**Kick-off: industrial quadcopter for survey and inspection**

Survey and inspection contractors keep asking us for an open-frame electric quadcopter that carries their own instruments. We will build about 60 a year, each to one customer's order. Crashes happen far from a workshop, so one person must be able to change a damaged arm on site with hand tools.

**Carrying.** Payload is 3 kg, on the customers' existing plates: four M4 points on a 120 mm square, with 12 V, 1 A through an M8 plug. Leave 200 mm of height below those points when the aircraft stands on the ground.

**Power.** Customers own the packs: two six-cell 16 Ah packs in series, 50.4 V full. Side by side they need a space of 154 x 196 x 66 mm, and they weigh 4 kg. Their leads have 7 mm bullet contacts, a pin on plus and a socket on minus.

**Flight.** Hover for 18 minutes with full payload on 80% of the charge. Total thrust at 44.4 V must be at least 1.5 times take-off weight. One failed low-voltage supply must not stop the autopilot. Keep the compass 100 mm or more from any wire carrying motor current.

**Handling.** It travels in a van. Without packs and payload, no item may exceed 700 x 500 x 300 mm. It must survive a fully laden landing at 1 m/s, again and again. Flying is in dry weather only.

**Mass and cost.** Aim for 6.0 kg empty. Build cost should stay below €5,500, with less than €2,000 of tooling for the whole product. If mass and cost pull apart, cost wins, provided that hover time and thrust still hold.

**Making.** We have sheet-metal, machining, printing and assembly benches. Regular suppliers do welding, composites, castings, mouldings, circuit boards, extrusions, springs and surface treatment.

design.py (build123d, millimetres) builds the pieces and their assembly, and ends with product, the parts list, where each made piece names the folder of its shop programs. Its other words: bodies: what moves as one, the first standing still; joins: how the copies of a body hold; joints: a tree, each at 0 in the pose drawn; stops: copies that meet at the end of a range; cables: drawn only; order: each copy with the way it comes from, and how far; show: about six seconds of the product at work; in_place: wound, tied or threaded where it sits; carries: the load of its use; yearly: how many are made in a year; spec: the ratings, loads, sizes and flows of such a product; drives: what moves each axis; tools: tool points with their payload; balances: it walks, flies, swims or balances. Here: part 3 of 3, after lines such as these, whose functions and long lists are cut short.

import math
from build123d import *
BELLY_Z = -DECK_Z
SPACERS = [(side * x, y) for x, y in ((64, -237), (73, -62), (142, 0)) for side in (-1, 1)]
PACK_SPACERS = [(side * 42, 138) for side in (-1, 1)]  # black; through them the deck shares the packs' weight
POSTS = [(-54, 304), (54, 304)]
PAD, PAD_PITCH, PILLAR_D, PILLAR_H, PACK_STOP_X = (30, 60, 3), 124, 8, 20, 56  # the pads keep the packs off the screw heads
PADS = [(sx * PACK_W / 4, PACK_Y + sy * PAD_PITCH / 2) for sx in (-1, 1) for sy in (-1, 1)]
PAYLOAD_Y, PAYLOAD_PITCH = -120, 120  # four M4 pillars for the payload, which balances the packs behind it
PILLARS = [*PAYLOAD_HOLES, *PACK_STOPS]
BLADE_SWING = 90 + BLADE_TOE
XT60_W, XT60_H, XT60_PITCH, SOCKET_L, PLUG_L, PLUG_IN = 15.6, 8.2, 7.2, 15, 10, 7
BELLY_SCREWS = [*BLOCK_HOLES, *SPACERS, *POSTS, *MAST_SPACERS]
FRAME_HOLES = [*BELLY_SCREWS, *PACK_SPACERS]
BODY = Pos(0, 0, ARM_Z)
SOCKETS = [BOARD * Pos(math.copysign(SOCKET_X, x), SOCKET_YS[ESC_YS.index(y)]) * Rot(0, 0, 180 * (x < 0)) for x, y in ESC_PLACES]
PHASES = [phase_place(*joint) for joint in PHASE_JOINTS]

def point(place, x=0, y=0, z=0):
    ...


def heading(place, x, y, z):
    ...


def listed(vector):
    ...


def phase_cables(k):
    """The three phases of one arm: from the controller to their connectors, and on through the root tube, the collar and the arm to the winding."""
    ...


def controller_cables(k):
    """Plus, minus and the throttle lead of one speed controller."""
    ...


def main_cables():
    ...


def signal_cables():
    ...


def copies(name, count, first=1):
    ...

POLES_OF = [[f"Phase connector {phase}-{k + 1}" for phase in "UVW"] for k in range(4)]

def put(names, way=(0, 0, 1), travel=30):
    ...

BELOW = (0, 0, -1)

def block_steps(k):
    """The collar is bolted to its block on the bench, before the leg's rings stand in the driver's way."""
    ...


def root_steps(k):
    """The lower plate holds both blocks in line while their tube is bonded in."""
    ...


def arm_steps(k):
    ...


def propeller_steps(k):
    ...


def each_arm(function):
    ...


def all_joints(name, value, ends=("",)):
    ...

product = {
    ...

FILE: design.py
    # Direct drive at 0.08 N m an ampere. Hover at 14 kg: 3500 rpm, 0.9 N m, 34 N. Full throttle on full packs: 5200 rpm, 2 N m, 25.5 A, 78 N; at 44.4 V, 20.5 A and 62 N.
    "drives": [{"joint": f"rotor {n}", "by": [f"Motor stator-{n}", f"Motor magnet ring-{n}"], "rated": 1.1, "peak": 2, "speed": 31200, "brake": False} for n in range(1, 5)],
    "tools": [{"on": "Lower plate-1", "at": listed(point(BODY, 0, PAYLOAD_Y, BELLY_Z - PILLAR_H)), "payload_kg": 3}],
    "carries": [{"on": ["Lower plate-1"], "newtons": 70}],  # packs and payload
    "balances": True,
    # Rails
    #   44.4 V (50.4 V full), 37 A in hover, 102 A at full throttle, 112 A at the controllers' limit: 150 A main connectors, sleeved 8 AWG leads, 180 A terminals
    #     under boots, shunts and surge diode of the board. The diode clamps at 82 V; the controllers bear 85 V, and the board's parts 100 V.
    #     The operator's two 6-cell packs aren't part of the aircraft; each has a pin on plus, a socket on minus, its own 150 A fuse and a cell monitor.
    #     So they plug into each other in series, and into the aircraft one way only. Their leads come up through the tail windows.
    #   Four step-down converters of 1 A, each behind a 1 A fuse and each limiting its own current at 1.5 A:
    #   5.6 V A and 5.6 V B, joined by diodes to 5.2 V. Either alone feeds the autopilot (0.5 A) and, each through a 5 V regulator of its own that limits
    #     at 0.4 A, receiver and puck (0.1 A each).
    #   5 V: the radio alone (0.6 A).
    #   12 V, 1 A: a six-core lead takes it, on two contacts a pole and with two trigger lines, to the payload's socket under the belly.
    # Each motor: its speed controller (60 A, limit set to 28 A), fed by 12 AWG leads from an XT60 socket, with a throttle lead from the autopilot; three 14 AWG phases
    #   through 45 A connectors, root tube, collar and arm. No encoder and no brake: the controller reads the induced voltage and brakes electrically.
    # Puck: CAN lead through the mast; its contacts go into their plug afterwards. Radio: serial lead. Receiver: S.Bus lead. Each of the two has a coax
    #   to its whip under the belly. Gyros and barometers: inside the autopilot. The signal leads' small keyed plugs aren't drawn
    # Stop: the arming button and the pilot's kill switch block the four throttle outputs; pulling a main connector takes all power off.
    "cables": [*main_cables(), *each_arm(controller_cables), *each_arm(phase_cables), *signal_cables()],
    "order": [
        {"put": ["Lower plate-1"]},
        *each_arm(block_steps),
        put([*copies("Spacer", len(SPACERS)), *copies("Deck spacer", 4), *copies("Tail post", len(POSTS))]),
        put([*copies("Belly screw", len(BELLY_SCREWS)), *copies("Pack bay screw", len(PACK_SPACERS))], BELOW, 10),
        *each_arm(root_steps),
        put([*copies("Payload pillar", 4), *copies("Pack stop", 4), *copies("Pack pad", len(PADS))], BELOW, 10),
        put(copies("Pillar screw", len(PILLARS)), travel=10),
        {"put": copies("Pack strap", 2), "in_place": "threaded"},
        put([*copies("Speed controller", 4), "Radio-1", "Receiver-1", *copies("Standoff", 4), *copies("Phase clip", 2)]),
        put(copies("Unit screw", 14), BELOW, 10),
        put(["Antenna-1", "Receiver antenna-1", "Payload socket-1"], BELOW, 15),
        put(["Antenna nut-1", "Receiver antenna nut-1", "Payload nut-1"], travel=12),
        {"group": "board", "steps": [
            {"put": ["Carrier board-1"]}, put(copies("Power socket", 4), BELOW), put(copies("Power terminal", 2)), put("Autopilot-1"), put(copies("Autopilot screw", 4), BELOW, 10)]},
        put("@board", travel=60),
        put(copies("Board screw", 4), travel=10),
        *(put(f"Power plug-{k + 1}", heading(SOCKETS[k], 1, 0, 0), PLUG_IN + 2) for k in range(4)),
        put(copies("Cable lug", 2)),
        put(copies("Terminal washer", 2), travel=10),
        put(copies("Terminal screw", 2), travel=10),
        put(copies("Terminal boot", 2), travel=20),
        {"group": "puck", "steps": [{"put": ["GNSS puck-1", *copies("Puck light", 2)]}, put("Mast cap-1", BELOW), put(copies("Puck screw", 2), BELOW, 10)]},
        {"group": "deck", "steps": [
            {"put": ["Upper plate-1"]}, put("Mast doubler-1", BELOW), put("Mast foot-1"), put(copies("Foot screw", 4), travel=20), put(copies("Foot nut", 4), BELOW, 10),
            put("Mast-1"), put("@puck"), put(copies("Mast pin", 2), (0, 1, 0), 10), put("Mast grommet-1", BELOW, 10), put("Arming button-1"), put("Button nut-1", BELOW, 15),
            put("Connector post-1"), put(copies("Post screw", 2), BELOW, 12), put(["Main connector plus-1", "Main connector minus-1"], (0, 1, 0))]},
        put("@deck", travel=60),
        put(copies("Deck screw", len(FRAME_HOLES)), travel=10),
        *each_arm(arm_steps),
        *(put(POLES_OF[k], heading(PHASES[k], 1, 0, 0), 20) for k in range(4)),
        *each_arm(propeller_steps),
    ],
    "show": [
        {"move": all_joints("blade", BLADE_SWING, "ab"), "seconds": 1.2},
        {"move": all_joints("rotor", 2160), "seconds": 4, "steady": True},
        {"move": all_joints("blade", 0, "ab"), "seconds": 1},
    ],
    "spec": {
        "grams": 6000,
        "volts": 50.4,
    },
}
